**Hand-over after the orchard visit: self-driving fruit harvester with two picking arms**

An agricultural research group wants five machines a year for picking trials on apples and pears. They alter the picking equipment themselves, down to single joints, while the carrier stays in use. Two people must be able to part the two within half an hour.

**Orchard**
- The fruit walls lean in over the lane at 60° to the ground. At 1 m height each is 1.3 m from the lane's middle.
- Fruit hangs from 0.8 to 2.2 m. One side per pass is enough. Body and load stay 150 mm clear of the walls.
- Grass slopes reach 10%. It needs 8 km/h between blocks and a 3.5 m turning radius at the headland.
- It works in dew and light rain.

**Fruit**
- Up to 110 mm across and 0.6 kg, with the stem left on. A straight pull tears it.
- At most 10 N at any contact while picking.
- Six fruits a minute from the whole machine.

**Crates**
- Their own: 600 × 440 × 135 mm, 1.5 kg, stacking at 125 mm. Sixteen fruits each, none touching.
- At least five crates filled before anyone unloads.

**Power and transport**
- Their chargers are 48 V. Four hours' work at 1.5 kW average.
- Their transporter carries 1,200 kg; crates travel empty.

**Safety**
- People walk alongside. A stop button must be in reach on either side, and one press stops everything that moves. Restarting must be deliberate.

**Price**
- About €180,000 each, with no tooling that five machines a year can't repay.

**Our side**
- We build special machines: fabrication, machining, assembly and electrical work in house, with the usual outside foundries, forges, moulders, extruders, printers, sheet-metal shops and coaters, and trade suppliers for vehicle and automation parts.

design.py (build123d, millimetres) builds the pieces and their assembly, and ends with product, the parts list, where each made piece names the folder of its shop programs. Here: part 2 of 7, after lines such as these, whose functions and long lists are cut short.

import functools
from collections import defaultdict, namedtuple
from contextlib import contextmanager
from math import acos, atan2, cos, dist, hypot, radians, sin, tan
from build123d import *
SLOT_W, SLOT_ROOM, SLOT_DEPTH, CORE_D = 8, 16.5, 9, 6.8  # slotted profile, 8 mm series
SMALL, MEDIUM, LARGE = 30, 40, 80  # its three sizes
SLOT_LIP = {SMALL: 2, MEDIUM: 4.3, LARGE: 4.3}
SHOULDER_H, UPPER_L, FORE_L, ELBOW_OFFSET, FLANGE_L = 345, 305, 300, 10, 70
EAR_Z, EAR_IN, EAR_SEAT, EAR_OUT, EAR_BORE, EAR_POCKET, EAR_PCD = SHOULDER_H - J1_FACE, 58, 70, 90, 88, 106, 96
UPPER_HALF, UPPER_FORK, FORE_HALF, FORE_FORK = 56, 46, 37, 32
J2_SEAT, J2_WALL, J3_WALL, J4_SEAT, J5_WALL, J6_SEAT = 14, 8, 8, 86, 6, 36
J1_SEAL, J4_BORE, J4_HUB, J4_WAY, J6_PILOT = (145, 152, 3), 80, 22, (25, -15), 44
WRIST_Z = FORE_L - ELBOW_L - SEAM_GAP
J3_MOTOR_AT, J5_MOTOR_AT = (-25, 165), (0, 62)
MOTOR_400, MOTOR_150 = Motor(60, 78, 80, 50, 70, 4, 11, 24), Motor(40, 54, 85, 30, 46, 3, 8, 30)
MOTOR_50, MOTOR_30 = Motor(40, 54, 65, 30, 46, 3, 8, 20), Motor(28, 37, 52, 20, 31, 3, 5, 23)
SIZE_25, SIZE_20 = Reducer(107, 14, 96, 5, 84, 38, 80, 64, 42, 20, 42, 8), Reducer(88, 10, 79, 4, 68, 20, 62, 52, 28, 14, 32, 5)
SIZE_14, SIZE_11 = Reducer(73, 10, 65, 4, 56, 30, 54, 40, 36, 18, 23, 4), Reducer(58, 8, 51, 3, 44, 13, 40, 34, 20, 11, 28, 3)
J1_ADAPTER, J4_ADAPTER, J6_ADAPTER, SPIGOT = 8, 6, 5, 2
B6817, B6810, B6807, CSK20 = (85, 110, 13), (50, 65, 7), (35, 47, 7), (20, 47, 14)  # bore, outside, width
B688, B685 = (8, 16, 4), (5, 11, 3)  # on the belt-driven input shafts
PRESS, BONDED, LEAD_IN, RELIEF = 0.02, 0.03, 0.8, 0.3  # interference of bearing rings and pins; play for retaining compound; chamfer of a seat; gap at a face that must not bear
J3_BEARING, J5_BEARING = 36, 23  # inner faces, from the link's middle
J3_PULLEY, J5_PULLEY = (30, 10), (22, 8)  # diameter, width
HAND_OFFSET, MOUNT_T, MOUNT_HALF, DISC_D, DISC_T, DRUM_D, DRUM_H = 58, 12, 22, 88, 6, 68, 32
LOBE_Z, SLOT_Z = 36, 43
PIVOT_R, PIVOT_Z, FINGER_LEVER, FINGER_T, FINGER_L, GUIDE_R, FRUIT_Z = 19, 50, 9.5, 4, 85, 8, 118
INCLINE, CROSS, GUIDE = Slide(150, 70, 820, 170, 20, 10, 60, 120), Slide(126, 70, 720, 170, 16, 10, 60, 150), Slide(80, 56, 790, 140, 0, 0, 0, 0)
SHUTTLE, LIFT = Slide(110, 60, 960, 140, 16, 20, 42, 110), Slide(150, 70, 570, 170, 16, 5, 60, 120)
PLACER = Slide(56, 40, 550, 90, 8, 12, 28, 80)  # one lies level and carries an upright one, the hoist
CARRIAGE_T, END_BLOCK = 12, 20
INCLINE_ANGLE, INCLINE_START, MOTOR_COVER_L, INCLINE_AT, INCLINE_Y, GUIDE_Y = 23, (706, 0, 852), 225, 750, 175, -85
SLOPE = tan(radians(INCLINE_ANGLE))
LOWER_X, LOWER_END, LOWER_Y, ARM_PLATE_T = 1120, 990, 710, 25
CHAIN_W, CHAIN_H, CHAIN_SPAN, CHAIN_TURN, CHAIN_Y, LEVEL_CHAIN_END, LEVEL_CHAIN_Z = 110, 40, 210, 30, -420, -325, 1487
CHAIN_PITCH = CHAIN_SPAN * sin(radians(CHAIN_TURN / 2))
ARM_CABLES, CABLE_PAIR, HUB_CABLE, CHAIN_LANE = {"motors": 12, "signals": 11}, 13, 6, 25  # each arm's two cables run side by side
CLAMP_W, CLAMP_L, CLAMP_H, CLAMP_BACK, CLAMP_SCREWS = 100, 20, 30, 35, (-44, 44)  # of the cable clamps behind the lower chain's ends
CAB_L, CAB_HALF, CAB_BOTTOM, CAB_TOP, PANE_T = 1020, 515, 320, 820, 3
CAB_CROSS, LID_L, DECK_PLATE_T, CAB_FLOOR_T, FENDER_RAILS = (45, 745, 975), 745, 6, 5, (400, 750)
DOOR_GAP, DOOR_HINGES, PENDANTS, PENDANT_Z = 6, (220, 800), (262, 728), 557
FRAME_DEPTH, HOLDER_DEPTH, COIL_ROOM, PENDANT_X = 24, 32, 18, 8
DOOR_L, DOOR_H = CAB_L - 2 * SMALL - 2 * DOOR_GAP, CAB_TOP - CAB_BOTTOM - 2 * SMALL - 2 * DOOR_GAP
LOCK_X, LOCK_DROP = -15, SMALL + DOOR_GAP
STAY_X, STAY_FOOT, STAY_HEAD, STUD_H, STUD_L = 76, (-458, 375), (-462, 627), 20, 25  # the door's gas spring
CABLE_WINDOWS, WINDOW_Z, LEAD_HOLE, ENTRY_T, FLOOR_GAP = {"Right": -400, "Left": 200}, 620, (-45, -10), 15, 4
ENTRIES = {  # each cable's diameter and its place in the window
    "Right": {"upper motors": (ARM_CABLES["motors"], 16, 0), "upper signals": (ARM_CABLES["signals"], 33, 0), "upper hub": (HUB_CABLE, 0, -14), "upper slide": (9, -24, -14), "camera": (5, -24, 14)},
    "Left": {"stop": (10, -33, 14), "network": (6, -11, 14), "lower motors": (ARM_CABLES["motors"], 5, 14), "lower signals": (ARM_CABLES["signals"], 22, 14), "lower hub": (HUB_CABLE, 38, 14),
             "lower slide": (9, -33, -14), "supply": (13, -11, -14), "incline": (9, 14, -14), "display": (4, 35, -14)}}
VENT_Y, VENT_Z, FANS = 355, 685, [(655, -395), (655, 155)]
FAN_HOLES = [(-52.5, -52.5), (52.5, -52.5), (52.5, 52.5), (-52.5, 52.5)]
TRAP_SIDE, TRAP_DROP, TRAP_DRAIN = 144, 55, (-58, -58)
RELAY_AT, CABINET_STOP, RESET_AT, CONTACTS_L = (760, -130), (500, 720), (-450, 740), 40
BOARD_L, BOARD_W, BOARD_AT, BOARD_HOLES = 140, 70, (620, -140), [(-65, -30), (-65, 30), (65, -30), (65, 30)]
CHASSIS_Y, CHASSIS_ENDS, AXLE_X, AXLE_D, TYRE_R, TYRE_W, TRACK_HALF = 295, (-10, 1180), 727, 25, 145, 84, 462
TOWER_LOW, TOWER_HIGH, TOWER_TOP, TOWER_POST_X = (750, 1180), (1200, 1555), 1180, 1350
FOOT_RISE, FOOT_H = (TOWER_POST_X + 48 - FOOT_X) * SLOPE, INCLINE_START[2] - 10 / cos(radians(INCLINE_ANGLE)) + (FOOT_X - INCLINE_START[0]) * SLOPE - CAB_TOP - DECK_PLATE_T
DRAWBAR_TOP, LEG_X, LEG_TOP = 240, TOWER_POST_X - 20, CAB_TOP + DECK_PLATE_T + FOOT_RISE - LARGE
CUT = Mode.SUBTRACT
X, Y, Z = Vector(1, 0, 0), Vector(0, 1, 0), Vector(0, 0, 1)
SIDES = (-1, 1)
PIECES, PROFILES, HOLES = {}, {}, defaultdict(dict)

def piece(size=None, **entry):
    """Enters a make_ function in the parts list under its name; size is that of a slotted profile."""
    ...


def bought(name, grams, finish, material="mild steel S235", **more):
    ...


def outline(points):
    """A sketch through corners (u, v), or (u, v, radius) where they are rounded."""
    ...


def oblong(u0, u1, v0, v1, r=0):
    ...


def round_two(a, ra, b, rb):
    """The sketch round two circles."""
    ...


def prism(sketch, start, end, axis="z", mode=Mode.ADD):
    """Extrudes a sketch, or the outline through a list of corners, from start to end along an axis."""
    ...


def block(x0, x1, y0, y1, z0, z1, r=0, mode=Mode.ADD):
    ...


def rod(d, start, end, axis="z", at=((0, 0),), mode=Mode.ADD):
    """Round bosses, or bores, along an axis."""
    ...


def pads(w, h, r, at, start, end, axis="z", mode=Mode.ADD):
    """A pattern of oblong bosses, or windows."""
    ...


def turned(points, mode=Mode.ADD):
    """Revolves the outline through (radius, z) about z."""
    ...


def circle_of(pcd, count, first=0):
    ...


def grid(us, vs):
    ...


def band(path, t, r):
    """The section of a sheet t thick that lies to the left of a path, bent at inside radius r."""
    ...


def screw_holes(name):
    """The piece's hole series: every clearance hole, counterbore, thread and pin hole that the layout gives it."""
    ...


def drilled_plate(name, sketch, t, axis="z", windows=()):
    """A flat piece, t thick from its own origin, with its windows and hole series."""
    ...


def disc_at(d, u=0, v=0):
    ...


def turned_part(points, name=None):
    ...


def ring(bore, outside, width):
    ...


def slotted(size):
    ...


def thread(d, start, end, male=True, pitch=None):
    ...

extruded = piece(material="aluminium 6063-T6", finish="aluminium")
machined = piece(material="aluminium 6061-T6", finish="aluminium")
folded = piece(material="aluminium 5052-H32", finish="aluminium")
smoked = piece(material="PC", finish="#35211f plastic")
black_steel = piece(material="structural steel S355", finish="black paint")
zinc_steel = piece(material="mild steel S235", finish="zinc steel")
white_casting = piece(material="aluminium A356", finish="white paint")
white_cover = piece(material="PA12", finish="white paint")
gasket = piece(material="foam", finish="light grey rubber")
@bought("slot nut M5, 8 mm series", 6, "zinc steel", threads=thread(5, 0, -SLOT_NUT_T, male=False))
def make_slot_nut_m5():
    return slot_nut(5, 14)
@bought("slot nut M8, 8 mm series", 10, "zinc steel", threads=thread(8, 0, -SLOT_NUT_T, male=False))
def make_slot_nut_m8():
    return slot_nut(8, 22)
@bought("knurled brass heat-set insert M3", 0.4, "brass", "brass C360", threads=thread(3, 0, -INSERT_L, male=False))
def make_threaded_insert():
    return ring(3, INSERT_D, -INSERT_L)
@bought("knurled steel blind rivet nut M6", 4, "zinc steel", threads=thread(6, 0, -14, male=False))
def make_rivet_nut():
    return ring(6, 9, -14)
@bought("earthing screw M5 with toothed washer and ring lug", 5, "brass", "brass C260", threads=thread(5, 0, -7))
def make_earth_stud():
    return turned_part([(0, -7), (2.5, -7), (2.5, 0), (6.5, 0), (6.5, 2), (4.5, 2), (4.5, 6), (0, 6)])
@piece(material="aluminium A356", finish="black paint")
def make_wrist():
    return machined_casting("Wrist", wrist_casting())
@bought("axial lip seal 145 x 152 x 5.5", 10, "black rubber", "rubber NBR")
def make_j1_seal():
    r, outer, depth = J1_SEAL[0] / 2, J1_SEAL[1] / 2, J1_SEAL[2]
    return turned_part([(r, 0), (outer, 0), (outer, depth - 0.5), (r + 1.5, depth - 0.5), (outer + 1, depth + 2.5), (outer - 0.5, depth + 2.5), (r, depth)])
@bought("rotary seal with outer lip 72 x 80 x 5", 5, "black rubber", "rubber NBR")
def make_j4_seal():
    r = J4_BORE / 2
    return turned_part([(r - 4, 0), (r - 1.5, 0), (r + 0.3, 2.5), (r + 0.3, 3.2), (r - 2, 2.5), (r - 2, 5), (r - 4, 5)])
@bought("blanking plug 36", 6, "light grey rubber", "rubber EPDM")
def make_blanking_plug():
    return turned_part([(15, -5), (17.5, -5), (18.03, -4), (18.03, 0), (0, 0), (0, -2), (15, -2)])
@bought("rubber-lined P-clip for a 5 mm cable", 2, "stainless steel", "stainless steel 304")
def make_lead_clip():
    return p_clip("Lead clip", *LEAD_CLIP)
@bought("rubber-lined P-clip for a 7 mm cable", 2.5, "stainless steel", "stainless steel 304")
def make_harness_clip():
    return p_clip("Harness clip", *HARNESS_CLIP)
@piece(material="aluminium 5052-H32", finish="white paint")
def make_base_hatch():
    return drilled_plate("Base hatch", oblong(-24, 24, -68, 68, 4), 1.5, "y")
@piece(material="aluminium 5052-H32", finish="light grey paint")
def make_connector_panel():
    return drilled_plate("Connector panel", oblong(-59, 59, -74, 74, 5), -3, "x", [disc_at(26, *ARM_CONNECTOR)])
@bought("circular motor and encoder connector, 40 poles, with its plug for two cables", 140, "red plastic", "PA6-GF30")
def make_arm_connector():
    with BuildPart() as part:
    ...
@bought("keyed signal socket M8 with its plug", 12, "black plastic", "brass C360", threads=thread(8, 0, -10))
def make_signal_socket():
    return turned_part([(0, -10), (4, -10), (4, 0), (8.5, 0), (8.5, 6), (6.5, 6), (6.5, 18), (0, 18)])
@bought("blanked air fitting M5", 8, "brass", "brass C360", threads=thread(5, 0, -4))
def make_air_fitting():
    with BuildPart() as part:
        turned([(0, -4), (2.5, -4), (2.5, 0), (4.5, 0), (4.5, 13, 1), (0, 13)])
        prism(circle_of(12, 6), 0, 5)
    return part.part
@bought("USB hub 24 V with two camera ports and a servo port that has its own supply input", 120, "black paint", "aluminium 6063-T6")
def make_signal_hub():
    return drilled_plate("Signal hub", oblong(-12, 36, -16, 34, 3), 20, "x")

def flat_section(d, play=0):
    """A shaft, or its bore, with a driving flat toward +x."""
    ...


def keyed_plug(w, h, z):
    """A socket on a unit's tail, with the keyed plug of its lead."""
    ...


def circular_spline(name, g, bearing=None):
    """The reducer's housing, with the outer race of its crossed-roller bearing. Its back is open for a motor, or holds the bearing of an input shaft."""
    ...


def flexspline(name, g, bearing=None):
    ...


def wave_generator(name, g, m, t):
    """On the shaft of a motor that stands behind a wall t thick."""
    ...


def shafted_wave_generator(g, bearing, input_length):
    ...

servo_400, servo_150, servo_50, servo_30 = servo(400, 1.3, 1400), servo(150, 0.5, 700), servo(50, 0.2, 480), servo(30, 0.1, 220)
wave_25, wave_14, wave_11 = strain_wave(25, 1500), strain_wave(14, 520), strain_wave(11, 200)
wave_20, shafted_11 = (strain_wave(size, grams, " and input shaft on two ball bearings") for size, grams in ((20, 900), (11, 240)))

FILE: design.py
@wave_20[2]
def make_wave_generator_20():
    return shafted_wave_generator(SIZE_20, B688, 12)


@wave_20[3]
def make_input_bearing_20():
    return ring(B688[0] + 0.05, *B688[1:])


@wave_14[0]
def make_circular_spline_14():
    return circular_spline("Circular spline 14", SIZE_14)


@wave_14[1]
def make_flexspline_14():
    return flexspline("Flexspline 14", SIZE_14)


@wave_14[2]
def make_wave_generator_14():
    return wave_generator("Wave generator 14", SIZE_14, MOTOR_50, J4_ADAPTER)


@wave_11[0]
def make_circular_spline_11():
    return circular_spline("Circular spline 11", SIZE_11)


@wave_11[1]
def make_flexspline_11():
    return flexspline("Flexspline 11", SIZE_11)


@wave_11[2]
def make_wave_generator_11():
    return wave_generator("Wave generator 11", SIZE_11, MOTOR_30, J6_ADAPTER)


@shafted_11[0]
def make_circular_spline_11s():
    return circular_spline("Circular spline 11s", SIZE_11, B685)


@shafted_11[1]
def make_flexspline_11s():
    return flexspline("Flexspline 11s", SIZE_11, B685)


@shafted_11[2]
def make_wave_generator_11s():
    return shafted_wave_generator(SIZE_11, B685, 9)


@shafted_11[3]
def make_input_bearing_11s():
    return ring(B685[0] + 0.05, *B685[1:])


def motor_adapter(name, g, m, t, pilot=0):
    """Its bore centres the motor, and its spigot the reducer, each with 0.02 of play; pilot is a second spigot, for a link that has no seat for its rim."""
    r, bore, spigot = g.d / 2 - 0.03, m.pilot / 2, g.recess / 2 - 0.01
    under = [(m.corner / 2 + 0.5, 0), (m.corner / 2 + 0.5, -SPIGOT), (pilot / 2 - 0.02, -SPIGOT), (pilot / 2 - 0.02, 0)] if pilot else []
    return turned_part([(bore + 0.5, 0), *under, (r - 0.5, 0), (r, 0.5), (r, t), (spigot, t), (spigot, t + SPIGOT - 0.4), (spigot - 0.4, t + SPIGOT), (bore, t + SPIGOT), (bore, 0.5)], name)


@machined
def make_j1_adapter():
    return motor_adapter("J1 adapter", SIZE_25, MOTOR_400, J1_ADAPTER)


@machined
def make_j4_adapter():
    return motor_adapter("J4 adapter", SIZE_14, MOTOR_50, J4_ADAPTER)


@piece(material="aluminium 6061-T6", finish="black paint")
def make_j6_adapter():
    return motor_adapter("J6 adapter", SIZE_11, MOTOR_30, J6_ADAPTER, J6_PILOT)


@machined
def make_j4_hub():
    """From the forearm's face down to the reducer. The harness loop rolls round its waist, and its flange carries the seal."""
    r, pilot, foot = J4_BORE / 2, SIZE_14.out / 2, SPIGOT - J4_HUB
    return turned_part([(5, foot), (pilot, foot), (pilot, foot - SPIGOT + 0.5), (pilot + 0.5, foot - SPIGOT), (pilot + 3, foot - SPIGOT), (pilot + 3, -7), (r - 4.5, -7), (r - 4, -6.5), (r - 4, -1.5),
                        (r, -1.5), (r, -RELIEF), (pilot - 0.02, -RELIEF), (pilot - 0.02, SPIGOT), (5, SPIGOT)], "J4 hub")


@machined
def make_j2_hub():
    r, face, pilot = EAR_BORE / 2 - 0.02, EAR_SEAT - J2_SEAT - SIZE_25.length, SIZE_25.out / 2
    return turned_part([(12, -6), (52, -6), (52, 0), (r, 0), (r, face - 2.5), (r - 0.5, face - 2), (pilot + 4, face - 2), (pilot + 4, face + 2), (pilot + 0.5, face + 2), (pilot, face + 1.5), (pilot, face), (12, face)], "J2 hub")


def trunnion(name, bearing, pilot, flange, t, reach):
    """A hollow stub that passes through a fork's ear into the bearing of the inner link; the harness runs through it.
    It slides into the ring and its shoulder stays 0.5 short of it, so the reducer's bearing alone sets the link's place."""
    r, shoulder, end = (bearing[0] - BONDED) / 2, reach - 0.5, reach + bearing[2]
    return turned_part([(r - 3, -t), (flange / 2, -t), (flange / 2, 0), (pilot / 2 - 0.02, 0), (pilot / 2 - 0.02, shoulder - 0.5), (pilot / 2 - 0.5, shoulder), (r, shoulder), (r, end - 0.5), (r - 0.5, end), (r - 3, end)], name)


@machined
def make_j2_trunnion():
    return trunnion("J2 trunnion", B6817, EAR_BORE, 104, 6, EAR_SEAT - UPPER_HALF)


@machined
def make_j3_trunnion():
    return trunnion("J3 trunnion", B6810, B6810[0] + 4, 74, 4, UPPER_HALF - J3_BEARING - B6810[2])


@machined
def make_j5_trunnion():
    return trunnion("J5 trunnion", B6807, B6807[0] + 4, 58, 4, FORE_HALF - J5_BEARING - B6807[2])


@piece(material="stainless steel 303", finish="stainless steel")
def make_tool_flange():  # ISO 9409-1-31.5-4-M5
    t = FLANGE_L - J6_SEAT - J6_ADAPTER - SIZE_11.length
    return turned_part([(10, 0), (20, 0), (20, -t - 2), (SIZE_11.out / 2 + 0.5, -t - 2), (SIZE_11.out / 2, -t - 1.5), (SIZE_11.out / 2, -t), (10, -t)], "Tool flange")


def inner_ring(bore, outside, width):
    return ring(bore, (bore + outside) / 2 - 0.1, width)


def outer_ring(bore, outside, width):
    return ring((bore + outside) / 2, outside, width)


@bought("ball bearing 6817 2RS", 135, "steel", "bearing steel 100Cr6")
def make_bearing_6817_inner():
    return inner_ring(*B6817)


@bought("ball bearing 6817 2RS", 135, "steel", "bearing steel 100Cr6")
def make_bearing_6817_outer():
    return outer_ring(*B6817)


@bought("ball bearing 6810 2RS", 26, "steel", "bearing steel 100Cr6")
def make_bearing_6810_inner():
    return inner_ring(*B6810)


@bought("ball bearing 6810 2RS", 26, "steel", "bearing steel 100Cr6")
def make_bearing_6810_outer():
    return outer_ring(*B6810)


@bought("ball bearing 6807 2RS", 15, "steel", "bearing steel 100Cr6")
def make_bearing_6807_inner():
    return inner_ring(*B6807)


@bought("ball bearing 6807 2RS", 15, "steel", "bearing steel 100Cr6")
def make_bearing_6807_outer():
    return outer_ring(*B6807)


@bought("one-way ball bearing CSK20 with sprag freewheel", 30, "steel", "bearing steel 100Cr6")
def make_freewheel_bearing_inner():
    return ring(CSK20[0], 27.9, CSK20[2])


@bought("one-way ball bearing CSK20 with sprag freewheel", 80, "steel", "bearing steel 100Cr6")
def make_freewheel_bearing_outer():
    return ring(28, *CSK20[1:])


def pulley(name, d, width, shaft):
    with BuildPart() as part:
        turned([(0, 0), (d / 2 + 2, 0), (d / 2 + 2, 0.8), (d / 2, 0.8), (d / 2, width - 0.8), (d / 2 + 2, width - 0.8), (d / 2 + 2, width), (0, width)])
        prism(flat_section(shaft, 0.02), 0, width, mode=CUT)
        screw_holes(name)
    return part.part


def belt(a, b, d, width, t=1.5):
    with BuildPart() as part:
        prism(round_two(a, d / 2 + t, b, d / 2 + t), -width / 2, width / 2, "y")
        prism(round_two(a, d / 2, b, d / 2), -width / 2, width / 2, "y", CUT)
    return part.part


@bought("timing pulley, 32 teeth, 3 mm pitch", 18, "aluminium", "aluminium 6061-T6")
def make_j3_pulley():
    return pulley("J3 pulley", *J3_PULLEY, MOTOR_150.shaft)


@bought("timing pulley, 24 teeth, 3 mm pitch", 8, "aluminium", "aluminium 6061-T6")
def make_j5_pulley():
    return pulley("J5 pulley", *J5_PULLEY, MOTOR_30.shaft)


@bought("toothed belt, 3 mm pitch, 381 x 8", 8, "black rubber", "rubber CR")
def make_j3_belt():
    return belt((J3_MOTOR_AT[0], J3_MOTOR_AT[1] - UPPER_L), (0, 0), J3_PULLEY[0], J3_PULLEY[1] - 2)


@bought("toothed belt, 3 mm pitch, 252 x 6", 4, "black rubber", "rubber CR")
def make_j5_belt():
    return belt((J5_MOTOR_AT[0], J5_MOTOR_AT[1] - WRIST_Z), (0, 0), J5_PULLEY[0], J5_PULLEY[1] - 2)


# ======================================================================== Hand
# One servo turns the grip screw. Its nut swings the fingers shut while the sprung clutch ring holds the carrier with 0.35 N m;
# at 8 N a finger the ring slips and the carrier twists with the screw. Backward the freewheel locks the carrier,
# so the screw always comes loose
HAND_SERVO = "geared servo 24 V 20 W, 0.6 N m, with multi-turn encoder"


@piece(material="aluminium 6061-T6", finish="dark grey paint")
def make_hand_mount():
    return drilled_plate("Hand mount", oblong(-MOUNT_HALF, MOUNT_HALF, -25, 25), MOUNT_T)


@piece(material="acetal (POM)", finish="white plastic")
def make_hand_disc():
    with BuildPart() as part:
        rod(DISC_D, 0, DISC_T)
        block(-HAND_OFFSET, 0, -25, 25, 0, DISC_T, 3)
        rod(30, 0, DISC_T, mode=CUT)
        screw_holes("Hand disc")
    return part.part


@machined
def make_hand_drum():
    seat = (CSK20[1] - PRESS) / 2
    return turned_part([(6, -DRUM_H), (DRUM_D / 2, -DRUM_H), (DRUM_D / 2, -0.5), (DRUM_D / 2 - 0.5, 0), (seat + 0.5, 0), (seat, -0.5), (seat, -14), (20, -14), (20, -26), (6, -26)], "Hand drum")


def carrier_lobes():
    corners = [spot((*p, 0), Rot(0, 0, angle)) for angle in (0, 120, 240) for p in [(13, -7), (25, -7), (25, 7), (13, 7)]]
    return outline([(p.X, p.Y, 3.5 * (k % 4 in (0, 3))) for k, p in enumerate(corners)])


@machined
def make_finger_carrier():
    r = (CSK20[0] + PRESS) / 2  # n6: the freewheel drives by this fit
    with BuildPart() as part:
        turned([(4.1, 4), (9.5, 4), (r, 4.5), (r, 6.7), (9.5, 6.7), (9.5, 8), (r, 8), (r, 22), (11.5, 22), (11.5, 32), (24, 32), (24, 60), (11, 60), (11, 38), (4.1, 38)])
        prism((disc_at(70) - carrier_lobes()).face(), LOBE_Z, 60, mode=CUT)
        for angle in (0, 120, 240):
            prism(Rot(0, 0, angle) * oblong(0, 30, -FINGER_T / 2 - 0.2, FINGER_T / 2 + 0.2), SLOT_Z, 60, mode=CUT)
        screw_holes("Finger carrier")
    return part.part


@piece(material="stainless steel 303", finish="stainless steel", threads=thread(8, 58, 39))
def make_grip_screw():
    with BuildPart() as part:
        turned([(0, -3.9), (8, -3.9), (8, 3.9), (4, 3.9), (4, 57.2), (3.2, 58), (0, 58)])
        block(-9, 9, -3.05, 3.05, -3.9, 0.5, mode=CUT)  # slot for the two flats of the servo's shaft
    return part.part


@piece(material="brass C360", finish="brass", threads=thread(8, 5, -5, male=False))
def make_grip_nut():
    return turned_part([(4, -5), (10.8, -5), (10.8, -2.6), (6.5, -2.6), (6.5, 2.6), (10.8, 2.6), (10.8, 5), (4, 5)], "Grip nut")


@piece(material="aluminium 7075-T6", finish="aluminium")
def make_finger_core():
    with BuildPart() as part:
        rod(5, -FINGER_T / 2, FINGER_T / 2, "y", [(-FINGER_LEVER, 0)])
        prism(oblong(-FINGER_LEVER, 0, -1.6, 1.6), -FINGER_T / 2, FINGER_T / 2, "y")
        rod(10, -FINGER_T / 2, FINGER_T / 2, "y")
        prism([(0, -4), (3.3, -5.9), (4.5, -5.9), (9, 5), (0, 2)], -FINGER_T / 2, FINGER_T / 2, "y")  # heel
        prism(band([(2, -2), (24, 15), (37, 42), (37, FINGER_L - 6)], 5, 12), -FINGER_T / 2, FINGER_T / 2, "y")
        screw_holes("Finger core")
    return part.part


@piece(material="silicone", finish="grey rubber")
def make_finger_pad():
    core = make_finger_core()
    with BuildPart() as part:
        prism(band([(28.7, 20.1), (39, 41.5), (39, FINGER_L)], 9, 9), -11, 11, "y")
        prism([(-6, 15), (6, 15), (11, 56, 40), (7, FINGER_L, 6), (-7, FINGER_L, 6), (-11, 56, 40)], 10, 45, "x", Mode.INTERSECT)
        add(core, mode=CUT)
    return part.part


@piece(material="acetal (POM)", finish="black plastic")
def make_clutch_ring():
    return ring(23.5, 46, 2)


@bought("wave spring washer 23.5 x 40, 3.5 high when free, 110 N at 2", 3, "steel", "spring steel")
def make_clutch_spring():
    return ring(23.5, 40, 2)


@bought("circlip DIN 471 20 x 1.2", 2, "blackened steel", "spring steel")
def make_circlip():
    with BuildPart() as part:
        add(ring(19, 24, 1.2))
        block(0, 15, -1.5, 1.5, 0, 2, mode=CUT)
    return part.part


@bought(HAND_SERVO, 120, "black plastic", "PA6-GF30")
def make_small_servo():
    with BuildPart() as part:
        block(-22, 22, -14, 14, -36, 0, 3)
        block(-32, 32, -8, 8, -3, 0, 3)
        keyed_plug(14, 10, -36)
        rod(8.1, -10, 0, mode=CUT)
        screw_holes("Small servo")
    return part.part


@bought(HAND_SERVO, 10, "steel", "steel C45")
def make_small_servo_shaft():
    with BuildPart() as part:
        rod(8, -10, 10)
        for side in SIDES:
            block(-5, 5, side * 3, side * 5, 6, 10, mode=CUT)
        screw_holes("Small servo shaft")
    return part.part


# ======================================================================== Stock sections
@functools.cache
def profile_section(size):
    """Outline and hollows of a slotted profile, as lists of corners, and the centres of its core holes."""
    h, lanes = size / 2, (-20, 20) if size == LARGE else (0,)
    deep = SLOT_DEPTH if size == SMALL else SLOT_DEPTH + 3.5
    half = [(SLOT_W / 2, h), (SLOT_W / 2, h - SLOT_LIP[size]), (SLOT_ROOM / 2, h - SLOT_LIP[size]), (SLOT_ROOM / 2, h - deep + 4), (SLOT_ROOM / 2 - 4, h - deep)]
    side = [(h - 1, h), *[(lane + u, v) for lane in lanes[::-1] for u, v in half + [(-u, v) for u, v in half[::-1]]], (1 - h, h)]
    quarters = lambda points: [points, [(-v, u) for u, v in points], [(-u, -v) for u, v in points], [(v, -u) for u, v in points]]
    square = lambda u0, u1, v0, v1: [(u0, v0), (u1, v0), (u1, v1), (u0, v1)]
    hollows = [] if size == SMALL else quarters(square(h - 9.5, h - 2, h - 9.5, h - 2))
    if size == LARGE:
        hollows += quarters([(9.5, 38), (-9.5, 38), (-9.5, 30), (-13.5, 26), (-13.5, 21.2), (13.5, 21.2), (13.5, 26), (9.5, 30)])
        hollows.append(sum(quarters([(18.8, 12), (12, 18.8)]), []))
    return sum(quarters(side), []), hollows, grid(lanes, lanes)


@functools.cache
def profile_sketch(size):
    rim, hollows, cores = profile_section(size)
    return Face(Wire.make_polygon(rim), [*map(Wire.make_polygon, hollows), *(Pos(p) * Wire.make_circle(CORE_D / 2) for p in cores)])


def profile(name, length):
    return drilled_plate(name, profile_sketch(PROFILES[name]), length)


def box_tube(name, w, h, wall, length, mitre=0):
    """Box section along z; with a mitre, both ends are cut parallel at that angle."""
    run = h * tan(radians(mitre))
    with BuildPart() as part:
        block(-w / 2, w / 2, -h / 2, h / 2, -run, length + run, 1.5 * wall)
        block(wall - w / 2, w / 2 - wall, wall - h / 2, h / 2 - wall, -run, length + run, 0.5 * wall, CUT)
        if mitre:
            prism([(-h, -run), (h, run), (h, length + run), (-h, length - run)], -w, w, "x", Mode.INTERSECT)
        screw_holes(name)
    return part.part


def bent_plate(name, path, t, start, end, axis="y"):
    with BuildPart() as part:
        prism(band(path, t, 1.5 * t), start, end, axis)
        screw_holes(name)
    return part.part


def strut_tube(length, d, plunger, pin, eye_w):
    """The tube of a gas spring or cylinder, along z from its eye."""
    with BuildPart() as part:
        rod(d, pin + 6, length - pin - 10)
        prism(round_two((0, 0), pin, (0, pin + 6), 0.8 * pin), -eye_w / 2, eye_w / 2, "y")
        rod(pin + 0.2, -d, d, "y", mode=CUT)
        rod(plunger + 0.1, 2 * pin + 8, length, mode=CUT)
    return part.part


def strut_rod(length, d, pin, eye_w, start):
    with BuildPart() as part:
        rod(d, start, length - 0.6 * pin)
        rod(2 * pin, -eye_w / 2, eye_w / 2, "y", [(0, length)])
        rod(pin + 0.2, -d, d, "y", [(0, length)], CUT)
    return part.part

def cased_unit(name, length, width, height, ear=15):
    """A bought electrical unit in its case, with cooling slits, standing on a foot plate that has an ear at each end."""
    with BuildPart() as part:
        block(-length / 2, length / 2, -width / 2, width / 2, 0, height, 4)
        block(-length / 2 - ear, length / 2 + ear, -width / 2, width / 2, 0, 2)
        pads(length - 40, 4, 0, grid([0], [k * width / 8 for k in range(-2, 3)]), height - 2, height, mode=CUT)
        screw_holes(name)
    return part.part


# ======================================================================== Slides and cable chains
def slide_body(name, s):
    """Extruded bed with two guide rails, end blocks, and the cover; along x from the motor's end."""
    w = s.w / 2
    with BuildPart() as part:
        block(0, s.length, -w, w, 0, s.h)
        chamfer(part.edges().filter_by(Axis.X).group_by(Axis.Z)[-1], 2)
        block(END_BLOCK, s.length - END_BLOCK, 4 - w, w - 4, 0.2 * s.h, s.h - 2, mode=CUT)
        for side in SIDES:
            block(END_BLOCK, s.length - END_BLOCK, side * (w - 12), side * (w - 4), s.h - 3, s.h, mode=CUT)
            block(END_BLOCK, s.length - END_BLOCK, side * (w - 10), side * (w - 4), 0.3 * s.h, 0.5 * s.h)
            block(END_BLOCK, s.length - END_BLOCK, side * (w - 1), side * w, 0.55 * s.h, 0.6 * s.h, mode=CUT)
        cover_screws = grid((END_BLOCK / 2, s.length - END_BLOCK / 2), (-w / 2, w / 2))
        rod(9, s.h - 1.5, s.h, at=cover_screws, mode=CUT)
        rod(7, s.h - 1.5, s.h - 0.3, at=cover_screws)
        if s.screw:
            rod(s.screw + 0.1, 0, s.length - 5, "x", [(0, s.h / 2)], CUT)
            prism(oblong(-s.motor / 2, s.motor / 2, (s.h - s.motor) / 2, (s.h + s.motor) / 2, 5), -8, 0, "x")
            rod(s.screw + 0.1, -8, 0, "x", [(0, s.h / 2)], CUT)
        screw_holes(name)
    return part.part


def slide_carriage(name, s, top=None):
    w, half = s.w / 2, s.carriage / 2
    with BuildPart() as part:
        block(-half, half, 4.1 - w, w - 4.1, 0.2 * s.h + 1, top or s.h + CARRIAGE_T)
        block(-half, half, 11.5 - w, w - 11.5, s.h - 2.5, s.h + 0.5, mode=CUT)
        for side in SIDES:
            block(-half, half, side * (w - 10.05), side * w, 0.3 * s.h - 0.05, 0.5 * s.h + 0.05, mode=CUT)
        if s.screw:
            rod(s.screw + 0.1, -half, half, "x", [(0, s.h / 2)], CUT)
        screw_holes(name)
    return part.part


def slide_screw(s):
    """Ball screw and the motor's rotor."""
    with BuildPart() as part:
        rod(s.screw, 10 - s.motor_l, s.length - 5.1, "x")
        rod(0.6 * s.motor, -0.7 * s.motor_l, -0.3 * s.motor_l, "x")
    return part.part


def slide_motor(s):
    with BuildPart() as part:
        prism(oblong(-s.motor / 2, s.motor / 2, -s.motor / 2, s.motor / 2, 5), -s.motor_l, -8, "x")
        rod(s.screw + 0.1, 9.9 - s.motor_l, -8, "x", mode=CUT)
        rod(0.6 * s.motor + 0.6, -0.7 * s.motor_l - 0.1, -0.3 * s.motor_l + 0.1, "x", mode=CUT)
    return part.part


def actuator(s, stroke, watts, grams):
    """Catalogue entries for the body, carriage, screw and motor of one slide."""
    name = f"ball screw slide {s.w} wide, stroke {stroke}, screw {s.screw} x {s.lead}, servomotor {watts} W with brake and absolute encoder"
    return [bought(name, share * grams, finish, material) for share, finish, material in
            [(0.6, "aluminium", "aluminium 6063-T6"), (0.17, "aluminium", "aluminium 6061-T6"), (0.14, "steel", "hardened shaft steel"), (0.09, "black paint", "aluminium A380")]]


incline_unit, cross_unit = actuator(INCLINE, 600, 400, 16000), actuator(CROSS, 500, 200, 11000)
shuttle_unit, lift_unit = actuator(SHUTTLE, 780, 100, 8500), actuator(LIFT, 350, 400, 10000)
placer_unit = actuator(PLACER, 420, 30, 2000)
guide_unit = lambda grams: bought("covered ball guide 80 wide, stroke 600", grams, "aluminium", "aluminium 6063-T6")


@incline_unit[0]
def make_incline_slide():
    return slide_body("Incline slide", INCLINE)


@incline_unit[1]
def make_incline_carriage():
    return slide_carriage("Incline carriage", INCLINE)


@incline_unit[2]
def make_incline_ball_screw():
    return slide_screw(INCLINE)


@incline_unit[3]
def make_incline_motor():
    return slide_motor(INCLINE)


@cross_unit[0]
def make_cross_slide():
    return slide_body("Cross slide", CROSS)


@cross_unit[1]
def make_cross_carriage():
    return slide_carriage("Cross carriage", CROSS)


@cross_unit[2]
def make_cross_ball_screw():
    return slide_screw(CROSS)


@cross_unit[3]
def make_cross_motor():
    return slide_motor(CROSS)


@shuttle_unit[0]
def make_shuttle_slide():
    return slide_body("Shuttle slide", SHUTTLE)


@shuttle_unit[1]
def make_shuttle_carriage():
    return slide_carriage("Shuttle carriage", SHUTTLE)


@shuttle_unit[2]
def make_shuttle_ball_screw():
    return slide_screw(SHUTTLE)


@shuttle_unit[3]
def make_shuttle_motor():
    return slide_motor(SHUTTLE)


@lift_unit[0]
def make_lift_slide():
    return slide_body("Lift slide", LIFT)


@lift_unit[1]
def make_lift_carriage():
    return slide_carriage("Lift carriage", LIFT)


@lift_unit[2]
def make_lift_ball_screw():
    return slide_screw(LIFT)


@lift_unit[3]
def make_lift_motor():
    return slide_motor(LIFT)


@placer_unit[0]
def make_placer_slide():
    return slide_body("Placer slide", PLACER)


@placer_unit[1]
def make_placer_carriage():
    return slide_carriage("Placer carriage", PLACER)


@placer_unit[2]
def make_placer_ball_screw():
    return slide_screw(PLACER)


@placer_unit[3]
def make_placer_motor():
    return slide_motor(PLACER)


@guide_unit(4200)
def make_guide_slide():
    return slide_body("Guide slide", GUIDE)


@guide_unit(1000)
def make_guide_carriage():
    return slide_carriage("Guide carriage", GUIDE, INCLINE.h + CARRIAGE_T)


@bought("motor cover of the 150 wide ball screw slide", 900, "light grey paint", "aluminium 6063-T6")
def make_incline_motor_cover():
    with BuildPart() as part:
        prism(oblong(-INCLINE.w / 2 - 3, INCLINE.w / 2 + 3, 0, INCLINE.h + 3, 3), -MOTOR_COVER_L, 18, "x")
        block(3 - MOTOR_COVER_L, 18, -INCLINE.w / 2, INCLINE.w / 2, 0, INCLINE.h, mode=CUT)
        rod(22, -MOTOR_COVER_L, 3 - MOTOR_COVER_L, "x", [(45, 35)], CUT)
        screw_holes("Incline motor cover")
    return part.part


def cable_pair():
    """An arm's two cables: the use and diameter of each, and its place beside their common line."""
    return [(use, d, side * CABLE_PAIR / 2) for side, (use, d) in zip(SIDES, ARM_CABLES.items())]


def chain_link(name, bar_t):
    """From its eyes at the origin along x to its pins; the chain bends toward +z."""
    r, w, mid = CHAIN_H / 2, CHAIN_W / 2, CHAIN_PITCH / 2
    with BuildPart() as part:
        for side in SIDES:
            prism(round_two((0, 0), r, (CHAIN_PITCH, 0), r), side * (w - 8), side * w, "y")
            rod(CHAIN_H + 8, side * (w - 8), side * (w - 3.9), "y", mode=CUT)
            rod(CHAIN_H + 8, side * (w - 4.1), side * w, "y", [(CHAIN_PITCH, 0)], CUT)
            rod(14.2, side * (w - 8), side * w, "y", mode=CUT)
            rod(14, side * (w - 8), side * (w - 1), "y", [(CHAIN_PITCH, 0)])
        block(mid - 20, mid + 20, 8.3 - w, w - 8.3, -r, bar_t - r)
        block(mid - 12, mid + 12, 8.3 - w, w - 8.3, r - bar_t, r)
        pads(12, bar_t, 0, grid([mid], (bar_t / 2 - r, r - bar_t / 2)), 8 - w, w - 8, "y")
        screw_holes(name)
    return part.part


@bought("energy chain 110 x 40, pitch 55, R100", 100, "black plastic", "PA6")
def make_chain_link():
    return chain_link("Chain link", 4)


@bought("energy chain 110 x 40, pitch 55, R100", 120, "black plastic", "PA6")
def make_chain_end_link():
    return chain_link("Chain end link", 8)


@bought("split cable clamp with rubber inserts for 12, 11 and 6 mm", 60, "black plastic", "PA6-GF30")
def make_cable_clamp():
    """Its two screws draw the halves shut round the cables, which run along x. Drawn as one body."""
    with BuildPart() as part:
        block(-CLAMP_L / 2, CLAMP_L / 2, -CLAMP_W / 2, CLAMP_W / 2, 0, CLAMP_H, 2)
        for d, lane in [*((d, s - CHAIN_LANE) for _, d, s in cable_pair()), (HUB_CABLE, CHAIN_LANE)]:
            rod(d, -CLAMP_L / 2, CLAMP_L / 2, "x", [(lane, CHAIN_H / 2)], CUT)
        screw_holes("Cable clamp")
    return part.part


# ======================================================================== Trailer: chassis


@slotted(LARGE)
def make_chassis_rail():
    return profile("Chassis rail", CHASSIS_ENDS[1] - CHASSIS_ENDS[0])


@slotted(LARGE)
def make_cross_member():
    return profile("Cross member", 2 * CHASSIS_Y - LARGE)


@slotted(LARGE)
def make_slide_bolster():
    return profile("Slide bolster", 2 * CHASSIS_Y + LARGE)


@slotted(LARGE)
def make_lower_slide_beam():
    return profile("Lower slide beam", LOWER_END + CHASSIS_Y + LARGE / 2)


@slotted(MEDIUM)
def make_rear_rail():
    return profile("Rear rail", 825)


@extruded
def make_rear_outrigger_tube():
    return box_tube("Rear outrigger tube", 55, 55, 3, 255)


@machined
def make_joint_plate():
    return drilled_plate("Joint plate", oblong(-20, 60, -16.5, 16.5, 4), 5, windows=[disc_at(9, 40)])


@extruded
def make_front_outrigger_tube():
    return box_tube("Front outrigger tube", 100, 40, 4, 320)


@zinc_steel
def make_axle_plate():
    return drilled_plate("Axle plate", [(-80, 170, 5), (-80, 95, 20), (-25, -30, 20), (25, -30, 20), (80, 95, 20), (80, 170, 5)], 8, "y", [disc_at(AXLE_D + 0.3)])


@piece(material="alloy steel 42CrMo4", finish="zinc steel")
def make_trailer_axle():
    return drilled_plate("Trailer axle", disc_at(AXLE_D), 2 * TRACK_HALF + 70.4)


@zinc_steel
def make_axle_spacer():
    return ring(AXLE_D + 1, AXLE_D + 7, TRACK_HALF - 35.2 - CHASSIS_Y - LARGE / 2 - 8)


@zinc_steel
def make_drawbar_sleeve():
    return ring(11, 15, 53.8)


@zinc_steel
def make_tow_bar_sleeve():
    return ring(17, 25, 41.8)


@bought("large washer ISO 7093 M12", 22, "zinc steel")
def make_axle_washer():
    return ring(13, 37, 3)


@zinc_steel
def make_drawbar():
    return box_tube("Drawbar", 60, 60, 4, 880)


@zinc_steel
def make_drawbar_neck():
    return box_tube("Drawbar neck", 50, 50, 3, 210 / cos(radians(35)), 35)


@zinc_steel
def make_tower_leg():
    return box_tube("Tower leg", 60, 60, 3, LEG_TOP - 8 - DRAWBAR_TOP)


@zinc_steel
def make_tower_leg_plate():
    return drilled_plate("Tower leg plate", oblong(-38, 38, -70, 70, 6), 8)


@zinc_steel
def make_drawbar_head():
    return box_tube("Drawbar head", 60, 50, 3, 330)


@bought("pneumatic wheel 3.50-5 on two sealed ball bearings, bore 25", 1400, "black rubber", "rubber NR")
def make_trailer_tyre():
    w = TYRE_W / 2
    tread = [p for z in (-18, -6, 6, 18) for p in [(TYRE_R, z - 1.5), (TYRE_R - 3, z - 1.5), (TYRE_R - 3, z + 1.5), (TYRE_R, z + 1.5)]]
    with BuildPart() as part:
        turned([(70, -30), (80, -30), (100, -w, 25), (TYRE_R, -w, 21), *tread, (TYRE_R, w, 21), (100, w, 25), (80, 30), (70, 30)])
    return part.part


@bought("pneumatic wheel 3.50-5 on two sealed ball bearings, bore 25", 1100, "#c8171c paint")
def make_trailer_rim():
    half = [(AXLE_D / 2 + 0.05, 35), (24, 35), (26, 12), (56, 8, 5), (66, 28, 3), (72, 35), (79, 35), (79, 30), (70, 30)]
    with BuildPart() as part:
        turned(half + [(p[0], -p[1], *p[2:]) for p in half[::-1]])
        prism(Sketch([Pos(p) * outline(circle_of(13, 6)) for p in circle_of(84, 4, 45)]), -15, 15)  # the bolts that join its halves
        rod(7, 0, 28, at=[(-50, 0)])  # valve
    return part.part


@bought("swing-up jockey jack with its fork", 4200, "zinc steel")
def make_jockey_jack():
    with BuildPart() as part:
        rod(56, -420, -160, "x", [(0, 160)])
        block(-215, -165, 0, 80, 137, 183)
        prism([(-165, 125), (-70, 112, 30), (-18, -26, 14), (28, -12, 14), (8, 150, 40), (-60, 195, 30), (-165, 195)], -51, 51, "y")
        rod(2 * TYRE_R + 14, -46, 46, "y", mode=CUT)
        for side in SIDES:
            rod(30, side * 35.1, side * 46, "y")
            prism(circle_of(27, 6), side * 51, side * 61, "y")
        rod(AXLE_D, -46, 46, "y")
        screw_holes("Jockey jack")
    return part.part


@bought("swing-up jockey jack with its fork", 1400, "black rubber", "rubber NR")
def make_jockey_tyre():
    return make_trailer_tyre.__wrapped__()


@bought("swing-up jockey jack with its fork", 1100, "#c8171c paint")
def make_jockey_rim():
    return make_trailer_rim.__wrapped__()


@bought("ball coupling 50 mm, ISO 1103, with its ball", 1600, "zinc steel")
def make_ball_coupling():
    with BuildPart() as part:
        prism([(-320, -34), (34, -34, 33), (34, 34, 33), (-320, 34)], -22, 38)
        fillet(part.faces().sort_by(Axis.Z)[-1].edges(), 12)
        block(-320, -90, -30, 30, -22, 15, mode=CUT)
        prism([(-150, 38), (-30, 38), (-35, 78, 6), (-150, 58, 6)], -12, 12, "y")  # latch handle
        Sphere(25.1, mode=CUT)
        rod(40, -22, -10, mode=CUT)
        screw_holes("Ball coupling")
    return part.part


@bought("ball coupling 50 mm, ISO 1103, with its ball", 900, "chrome", "steel C45")
def make_tow_ball():
    with BuildPart() as part:
        Sphere(25)
        turned([(0, -60), (24, -60), (24, -50), (14, -44), (14, 0), (0, 0)])
        screw_holes("Tow ball")
    return part.part


@bought("swivel lashing ring M8", 300, "#f0641e paint", "alloy steel 42CrMo4")
def make_lashing_ring():
    with BuildPart() as link:
        prism(round_two((0, 0), 20, (-60, 0), 20), -5, 5)
        prism(round_two((0, 0), 10, (-60, 0), 10), -5, 5, mode=CUT)
        fillet(link.edges().filter_by(Plane.XY), 4)
    with BuildPart() as part:
        turned([(0, 0), (18, 0), (18, 30, 5), (0, 30)])
        add(Pos(-27, 0, 24) * Rot(0, -7, 0) * link.part)
        screw_holes("Lashing ring")
    return part.part


@bought("plate castor 75 mm", 450, "zinc steel")
def make_outrigger_castor():
    with BuildPart() as part:
        block(-3, 0, -35, 35, -35, 35)
        prism([(-3, -30), (-85, -32, 8), (-85, -6, 8), (-25, 30, 10), (-3, 30)], -19, 19, "y")
        rod(82, -16, 16, "y", [(-72, -20)], CUT)
        rod(10, -16, 16, "y", [(-72, -20)])
        screw_holes("Outrigger castor")
    return part.part


@bought("plate castor 75 mm", 150, "black rubber", "rubber NR")
def make_castor_wheel():
    return turned_part([(5.05, -15.9), (37.5, -15.9, 6), (37.5, 15.9, 6), (5.05, 15.9)])


# ======================================================================== Trailer: control cabinet


@slotted(SMALL)
def make_long_rail_a():
    return profile("Long rail a", CAB_L)


@slotted(SMALL)
def make_long_rail_b():
    return profile("Long rail b", CAB_L)


@slotted(SMALL)
def make_floor_cross_rail():
    return profile("Floor cross rail", 2 * (CAB_HALF - SMALL))


@slotted(SMALL)
def make_top_cross_rail():
    return profile("Top cross rail", 2 * (CAB_HALF - SMALL))


@slotted(SMALL)
def make_ridge_rail():
    return profile("Ridge rail", CAB_CROSS[1] - CAB_CROSS[0] - SMALL)


@slotted(SMALL)
def make_cabinet_post():
    return profile("Cabinet post", CAB_TOP - CAB_BOTTOM - 2 * SMALL)


@slotted(SMALL)
def make_fender_post():
    return profile("Fender post", CAB_TOP - CAB_BOTTOM - 2 * SMALL)


@slotted(SMALL)
def make_fender_rail():
    return profile("Fender rail", LOWER_END - SMALL - CAB_HALF)


@extruded
def make_fender_spacer():
    return drilled_plate("Fender spacer", disc_at(20), LOWER_X - LARGE / 2 - CAB_L)


@slotted(SMALL)
def make_door_rail():
    return profile("Door rail", DOOR_L)


@slotted(SMALL)
def make_door_stile():
    return profile("Door stile", DOOR_H - 2 * SMALL)


def floor_plan():
    x, y = CAB_L / 2 - FLOOR_GAP, CAB_HALF - SMALL - FLOOR_GAP
    return oblong(-x, x, -y, y, 5)


@folded
def make_cabinet_floor():
    return drilled_plate("Cabinet floor", floor_plan(), CAB_FLOOR_T)


@bought("self-adhesive hollow edge seal 5 high, welded to a frame", 130, "black rubber", "rubber EPDM")
def make_floor_seal():
    """It closes the floor's edge against both end panes and the posts, and laps onto the sills."""
    end, post, sill = CAB_L / 2 + 0.5, CAB_L / 2 - SMALL, CAB_HALF - SMALL
    with BuildPart() as part:
        block(-end, end, -sill, sill, 0, CAB_FLOOR_T)
        block(-post, post, -sill - 6, sill + 6, 0, CAB_FLOOR_T)
        prism(floor_plan(), 0, CAB_FLOOR_T, mode=CUT)
    return part.part


@machined
def make_tower_deck_plate():
    return drilled_plate("Tower deck plate", oblong(0, CAB_L - LID_L + 12, -CAB_HALF, CAB_HALF, 3), DECK_PLATE_T)


@smoked
def make_cabinet_lid():
    return drilled_plate("Cabinet lid", oblong(-PANE_T, LID_L - 14, -CAB_HALF, CAB_HALF, 3), PANE_T, windows=[disc_at(112, *p) for p in FANS])


@bought("self-adhesive lipped sealing strip 12 x 6", 45, "black rubber", "rubber EPDM")
def make_roof_seal():
    return drilled_plate("Roof seal", [(0, 0), (0, DECK_PLATE_T), (-2, DECK_PLATE_T), (-12, PANE_T + 1), (-12, PANE_T), (-2, PANE_T), (-2, 0)], 2 * CAB_HALF, "y")


@bought("self-adhesive hollow door seal 9 x 7, welded to a frame", 110, "black rubber", "rubber EPDM")
def make_door_seal():
    edge = lambda gap: oblong(-DOOR_L / 2 - gap, DOOR_L / 2 + gap, -DOOR_H / 2 - gap, DOOR_H / 2 + gap)
    return drilled_plate("Door seal", edge(DOOR_GAP), 9, "y", [edge(-1)])


@smoked
def make_rear_pane():
    return drilled_plate("Rear pane", oblong(-CAB_HALF, CAB_HALF, 1, CAB_TOP - CAB_BOTTOM - 1, 3), PANE_T, "x", [disc_at(150.4, side * VENT_Y, VENT_Z - CAB_BOTTOM) for side in SIDES])


def cable_window(grow=0):
    return oblong(-48 - grow, 48 + grow, -33 - grow, 33 + grow, 18 - grow / 2)


def entry_plate(side):
    """Its halves close round the cables, which keep their plugs; a slit rubber insert seals and grips each one. Drawn as one body."""
    return drilled_plate(side + " gland plate", cable_window(18), ENTRY_T, "x", [disc_at(*entry) for entry in ENTRIES[side].values()])


@bought("split cable gland plate 132 x 102, IP65, with gasket and five strain relief inserts", 220, "black plastic", "PA6-GF30")
def make_right_gland_plate():
    return entry_plate("Right")


@bought("split cable gland plate 132 x 102, IP65, with gasket and nine strain relief inserts", 220, "black plastic", "PA6-GF30")
def make_left_gland_plate():
    return entry_plate("Left")


@bought("strain relief grommet 24 for an 8 mm lead and walls of 2 to 3 mm", 4, "black rubber", "rubber EPDM")
def make_round_grommet():
    return turned_part([(4, -2), (13.2, -2), (13.2, 0), (12, 0), (12, PANE_T), (13.2, PANE_T), (13.2, PANE_T + 2), (4, PANE_T + 2)])


@smoked
def make_front_pane():
    return drilled_plate("Front pane", oblong(-CAB_HALF, CAB_HALF, 1, CAB_TOP - CAB_BOTTOM - 1, 3), PANE_T, "x", [Pos(y, WINDOW_Z - CAB_BOTTOM) * cable_window() for y in CABLE_WINDOWS.values()])


@smoked
def make_left_pane():
    """It laps the front post, and is notched round the fender's rails."""
    top, half, root = CAB_TOP - CAB_BOTTOM - 1, SMALL / 2 + 1, CAB_L - SMALL - 1
    notches = [p for z in (z - CAB_BOTTOM for z in FENDER_RAILS) for p in ((CAB_L, z - half, 3), (root, z - half, 4), (root, z + half, 4), (CAB_L, z + half, 3))]
    return drilled_plate("Left pane", [(0, 1, 3), (CAB_L, 1, 3), *notches, (CAB_L, top, 3), (0, top, 3)], PANE_T, "y")


@smoked
def make_door_pane():
    return drilled_plate("Door pane", oblong(-DOOR_L / 2 + 4, DOOR_L / 2 - 4, -DOOR_H / 2 + 4, DOOR_H / 2 - 4, 3), PANE_T, "y", [Pos(x - CAB_L / 2, 0) * disc_at(24, *LEAD_HOLE) for x in PENDANTS])


@bought("round louvred vent 150", 160, "white plastic", "ASA")
def make_vent():
    with BuildPart() as part:
        rod(150, 16, 34)
        prism(Sketch([outline([(v - 4, 34), (v + 7, 34), (v - 5, 16), (v - 11, 16)]) for v in range(-60, 75, 21)]), -80, 80, "x", CUT)
        turned([(71, -20), (75, -20), (75, 0), (85, 0), (85, 30, 8), (71, 30)])
        screw_holes("Vent")
    return part.part


@bought("fan filter guard 120", 60, "black plastic", "ABS")
def make_fan_guard():
    with BuildPart() as part:
        block(-66, 66, -66, 66, 0, 8, 5)
        block(-58, 58, -58, 58, 6, 8, mode=CUT)
        for angle in (0, 45, 90, 135):
            prism(Rot(0, 0, angle) * oblong(-60, 60, -2, 2), 6, 8)
        rod(26, 0, 8, at=circle_of(82, 8, 22.5), mode=CUT)
        screw_holes("Fan guard")
    return part.part


@bought("fan 120 x 25, 24 V 3 W", 160, "black plastic", "PBT-GF30")
def make_fan():
    with BuildPart() as part:
        block(-60, 60, -60, 60, -25, 0, 5)
        rod(114, -25, 0, mode=CUT)
        rod(44, -25, -2)
        for angle in (0, 60, 120):
            prism(Rot(0, 0, angle) * oblong(-58, 58, -4, 4), -25, -21)
        screw_holes("Fan")
    return part.part


@piece(material="PA12", finish="black paint")
def make_rain_trap():
    """A basin under a fan, whose underside is z = 0. The air leaves over its rim; rain that falls through the fan runs off by the spigot."""
    half = TRAP_SIDE / 2
    with BuildPart() as part:
        block(-half, half, -half, half, -TRAP_DROP, 25 - TRAP_DROP, 12)
        block(2.5 - half, half - 2.5, 2.5 - half, half - 2.5, 2.5 - TRAP_DROP, 0, 9.5, CUT)
        rod(14, -TRAP_DROP, 0, at=FAN_HOLES[1::2])
        rod(12, -TRAP_DROP - 15, -TRAP_DROP, at=[TRAP_DRAIN])
        rod(8, -TRAP_DROP - 15, 0, at=[TRAP_DRAIN], mode=CUT)
        screw_holes("Rain trap")
    return part.part


def pan(name, w, h, depth, t, tabs=()):
    """A shallow box folded from one sheet, its face on y = 0 and open toward +y; tabs stand out from the rims of its top and bottom."""
    r, gap = 1.5 * t, 2.5 * t + 0.5
    with BuildPart() as part:
        prism(band([(-w / 2, depth), (-w / 2, 0), (w / 2, 0), (w / 2, depth)], t, r), gap - h / 2, h / 2 - gap)
        prism(band([(depth - gap - 1, h / 2), (0, h / 2), (0, -h / 2), (depth - gap - 1, -h / 2)], t, r), gap - w / 2, w / 2 - gap, "x")
        for x, reach in tabs:
            tab = band([(depth - t, h / 2 + reach), (depth - t, h / 2), (depth - gap - 1, h / 2)], t, r)
            prism(Sketch([tab, tab.mirror(Plane.XZ)]), x - 20, x + 20, "x")
        rod(24, 0, t, "y", [LEAD_HOLE], CUT)
        screw_holes(name)
    return part.part


@folded
def make_pendant_frame():
    return pan("Pendant frame", 332, 332, FRAME_DEPTH, 2, [(-138, 46), (138, 46)])


@folded
def make_pendant_holder():
    return pan("Pendant holder", 304, 250, HOLDER_DEPTH, 2)


@piece(material="stainless steel 304", finish="stainless steel")
def make_pendant_hook():
    """The pendant stands on its shelf with its hanger over the hook, and comes off when it is lifted by 8."""
    return bent_plate("Pendant hook", [(-68, -91), (-68, -100.5), (COIL_ROOM, -100.5), (COIL_ROOM, 113.5), (-21, 113.5), (-21, 121)], 1.5, -20, 20, "x")


PENDANT = "teach pendant 290 x 198 with 7.5 inch touch screen, key switch and emergency stop button"


@bought(PENDANT, 1280, "#26272b plastic", "PC-ABS")
def make_pendant():
    key_switch = turned_part([(0, 0), (15, 0), (14, 8), (8, 8), (8, 13), (0, 13)])
    with BuildPart() as part:
        prism([(-132, -99, 18), (132, -99, 18), (132, 30, 40), (145, 50, 20), (145, 99, 22), (-145, 99, 22), (-145, 50, 20), (-132, 30, 40)], -64, 0, "y")
        fillet(part.faces().sort_by(Axis.Y)[0].edges(), 7)
        prism([(-40, 95), (-40, 122, 8), (40, 122, 8), (40, 95)], -18, -6, "y")  # hanger
        prism(oblong(-28, 28, 103, 114, 4), -18, -6, "y", CUT)
        prism(band([(-130, -85), (-152, -80), (-152, 10), (-130, 15)], 4, 6), -45, -10, "y")  # hand strap
        add(facing(-Y, (-116, -64, 62)) * key_switch)
        screw_holes("Pendant")
    return part.part


@bought(PENDANT, 60, "#d4d7da plastic", "PC")
def make_pendant_keys():
    with BuildPart() as part:
        prism([(-120, -88, 6), (122, -88, 10), (122, 40, 4), (90, 40), (90, 86, 4), (-92, 86, 4), (-92, 30), (-120, 30, 4)], -1.5, 0, "y")
        block(-88, 86, -2, 0, -64, 62, mode=CUT)
        pads(22, 11, 0, grid(range(-68, 69, 34), [74]), -3, -1.5, "y")
        pads(11, 12, 0, grid((97, 112), range(-70, 20, 17)) + grid([-105], (-20, -3, 14)) + grid(range(-54, 73, 18), [-76]), -3, -1.5, "y")
    return part.part


@bought(PENDANT, 220, "#5f7a70 plastic", "glass")
def make_pendant_screen():
    return drilled_plate("Pendant screen", oblong(-86.5, 84.5, -62.5, 60.5), -1, "y")


@bought(PENDANT, 40, "#e0382d plastic", "PC")
def make_stop_button():
    with BuildPart() as part:
        block(-19, 19, -19, 19, 0, 6, 5)
        turned([(0, 6), (12, 6), (12, 14), (20, 14), (20, 28, 5), (0, 28)])
    return part.part


def hinge_leaf(name, side, knuckles, stop=False):
    """One leaf on z = 0, toward that side of y; the pin lies along x."""
    with BuildPart() as part:
        block(-32, 32, side * 7, side * 27, 0, 4)
        for start, end in knuckles:
            rod(12, start, end, "x", [(0, 6)])
            block(start, end, 0, side * 8, 0, 4)
        rod(6 if side > 0 else 6.1, -32, 32, "x", [(0, 6)], Mode.ADD if side > 0 else CUT)
        for end in SIDES * stop:
            block(end * 32, end * 40, 7, 27, 0, 4)
            prism([(7, 0), (14, 0), (14, 19, 6), (-6, 19), (-6, 13), (7, 13)], end * 33, end * 40, "x")
        screw_holes(name)
    return part.part


@bought("profile hinge 64 x 54 with stop", 40, "aluminium", "zinc")
def make_door_hinge():
    return hinge_leaf("Door hinge", 1, [(-32, -14), (14, 32)], stop=True)


@bought("profile hinge 64 x 54 with stop", 30, "aluminium", "zinc")
def make_door_hinge_flap():
    return hinge_leaf("Door hinge flap", -1, [(-13.9, 13.9)])


@bought("quarter-turn key lock with T-bolt for an 8 mm slot", 70, "black plastic", "PA6-GF30")
def make_door_lock():
    return drilled_plate("Door lock", oblong(-45, 45, -50, 14, 12), -10, "y", [disc_at(7.1, 0, -LOCK_DROP)])


@bought("quarter-turn key lock with T-bolt for an 8 mm slot", 14, "blackened steel")
def make_lock_bolt():
    with BuildPart() as part:
        rod(18, -14, -10.05, "y")
        rod(7, -10.05, 2.1, "y")
        prism((disc_at(15) & oblong(-3.5, 3.5, -9, 9)).face(), 2.1, 4.7, "y")
    return part.part


GAS_SPRING = "gas spring 200 N, stroke 180, with locking tube and two brackets"


@bought(GAS_SPRING, 140, "black paint")
def make_gas_spring_tube():
    return strut_tube(dist(STAY_FOOT, STAY_HEAD), 18, 8, 8, 10)


@bought(GAS_SPRING, 70, "chrome")
def make_gas_spring_rod():
    return strut_rod(dist(STAY_FOOT, STAY_HEAD), 8, 8, 10, 34)


@bought(GAS_SPRING, 45, "zinc steel")
def make_stay_bracket():
    with BuildPart() as part:
        block(-10, 10, -20, 20, 0, 3, 3)
        prism([(-8, 0), (8, 0), (8, STUD_H + 8, 6), (-8, STUD_H + 8, 6)], 0, 10, "x")
        for d, start, end in ((12, 10, STUD_L - 5.1), (8, 10, STUD_L + 6), (10, STUD_L + 5.1, STUD_L + 6)):
            rod(d, start, end, "x", [(0, STUD_H)])
        screw_holes("Stay bracket")
    return part.part


@bought("status display 24 V", 250, "white plastic", "ABS")
def make_display():
    with BuildPart() as part:
        prism([(-22, 0), (25, 0), (25, 20), (8, 88), (-4, 88), (-22, 18)], -62, 62, "y")
        screw_holes("Display")
    return part.part


@bought("status display 24 V", 60, "black plastic", "glass")
def make_display_screen():
    return drilled_plate("Display screen", [(-22, 18), (-4, 88), (-6, 88.5), (-24, 18.5)], 124, "y")


@bought("six-axis arm controller 200 V 1.2 kVA with two contactors and their mirror contacts", 10000, "light grey paint")
def make_arm_controller():
    return cased_unit("Arm controller", 357, 320, 96)


@bought("vision computer 200 V 350 W with network switch", 7000, "black paint")
def make_vision_computer():
    return cased_unit("Vision computer", 300, 200, 180)


@bought("three-axis slide driver 200 V 800 W with two contactors and their mirror contacts", 4500, "dark grey paint")
def make_slide_driver():
    return cased_unit("Slide driver", 240, 150, 190)


@bought("power supply 200 V to 24 V 240 W with fuse, 25 A earth-leakage breaker and four 10 A branch breakers", 1500, "aluminium")
def make_power_supply():
    return cased_unit("Power supply", 200, 110, 70)


@bought("two-channel safety relay 24 V 3 W, category 4, with cross-fault detection, monitored manual reset and three force-guided 6 A contacts", 350, "#f2b824 plastic", "PC")
def make_safety_relay():
    return cased_unit("Safety relay", 70, 115, 100)


@bought("latching emergency stop button 22 mm, IP65", 40, "#e0382d plastic", "PC", threads=thread(22, 0, -12, pitch=1.5))
def make_panel_stop():
    return turned_part([(0, -12), (11, -12), (11, 0), (15, 0), (15, 6), (12, 6), (12, 16), (20, 16), (20, 30, 5), (0, 30)])


@bought("reset push button 22 mm, IP65", 20, "#2a6fae plastic", "PC", threads=thread(22, 0, -12, pitch=1.5))
def make_reset_button():
    return turned_part([(0, -12), (11, -12), (11, 0), (15, 0), (15, 10, 2), (0, 10)])


@bought("ring nut 22 mm with two positive-action contacts, 24 V 2 A", 30, "black plastic", "PA6-GF30", threads=thread(22, 0, -12, male=False, pitch=1.5))
def make_contact_block():
    with BuildPart() as part:
        block(-20, 20, -15, 15, -CONTACTS_L, 0, 4)
        rod(22, -12, 0, mode=CUT)
    return part.part


@piece(material="FR4", finish="green plastic")
def make_stop_board():
    """Lacquered against dew, all but the contacts of its plugs."""
    return drilled_plate("Stop board", oblong(-BOARD_L / 2, BOARD_L / 2, -BOARD_W / 2, BOARD_W / 2), 1.6)


@bought("nylon spacer 3.4 x 7 x 8", 0.3, "white plastic", "PA6")
def make_board_spacer():
    return ring(3.4, 7, 8)


# ======================================================================== Trailer: slide tower


@slotted(LARGE)
def make_tower_sill():
    return profile("Tower sill", TOWER_LOW[1] - TOWER_LOW[0])


@slotted(LARGE)
def make_tower_head():
    return profile("Tower head", TOWER_HIGH[1] - TOWER_HIGH[0])


@slotted(LARGE)
def make_tower_post():
    return profile("Tower post", 220)


@slotted(LARGE)
def make_tower_strut():
    return profile("Tower strut", 200)


@machined
def make_lower_gusset():
    return drilled_plate("Lower gusset", [(-230, -36, 4), (40, -36, 4), (95, 95, 4), (45, 165, 4), (-230, 30, 4)], 6, "y")


@machined
def make_upper_gusset():
    return drilled_plate("Upper gusset", [(-148, 38, 4), (-148, -85, 4), (-100, -155, 4), (-40, -155, 10), (-40, -258, 4), (40, -258, 4), (40, -40, 10), (203, -40, 4), (203, 38, 4)], 6, "y")


@bought("end cap for 80 x 80 profile", 25, "black plastic", "PA6")
def make_end_cap():
    with BuildPart() as part:
        block(-40, 40, -40, 40, 0, 4, 3)
        for turn in (0, 90):  # ribs that wedge in the middle hollow
            prism(Rot(0, 0, turn) * oblong(-18.82, 18.82, -6, 6), -10, 0)
    return part.part


@folded
def make_incline_foot():
    top = FOOT_H - 5 / cos(radians(INCLINE_ANGLE))
    return bent_plate("Incline foot", [(-50, 0), (5, 0), (5, top + 5 * SLOPE), (75, top + 75 * SLOPE)], 5, -70, 70)


@machined
def make_incline_plate():
    return drilled_plate("Incline plate", oblong(0, 845, -205, 253, 10), 10, windows=[oblong(x, x + 200, -25, 80, 20) for x in (130, 350)])


@machined
def make_carriage_plate():
    return drilled_plate("Carriage plate", oblong(-90, 90, GUIDE_Y - 40, INCLINE_Y + 75, 6), 10)
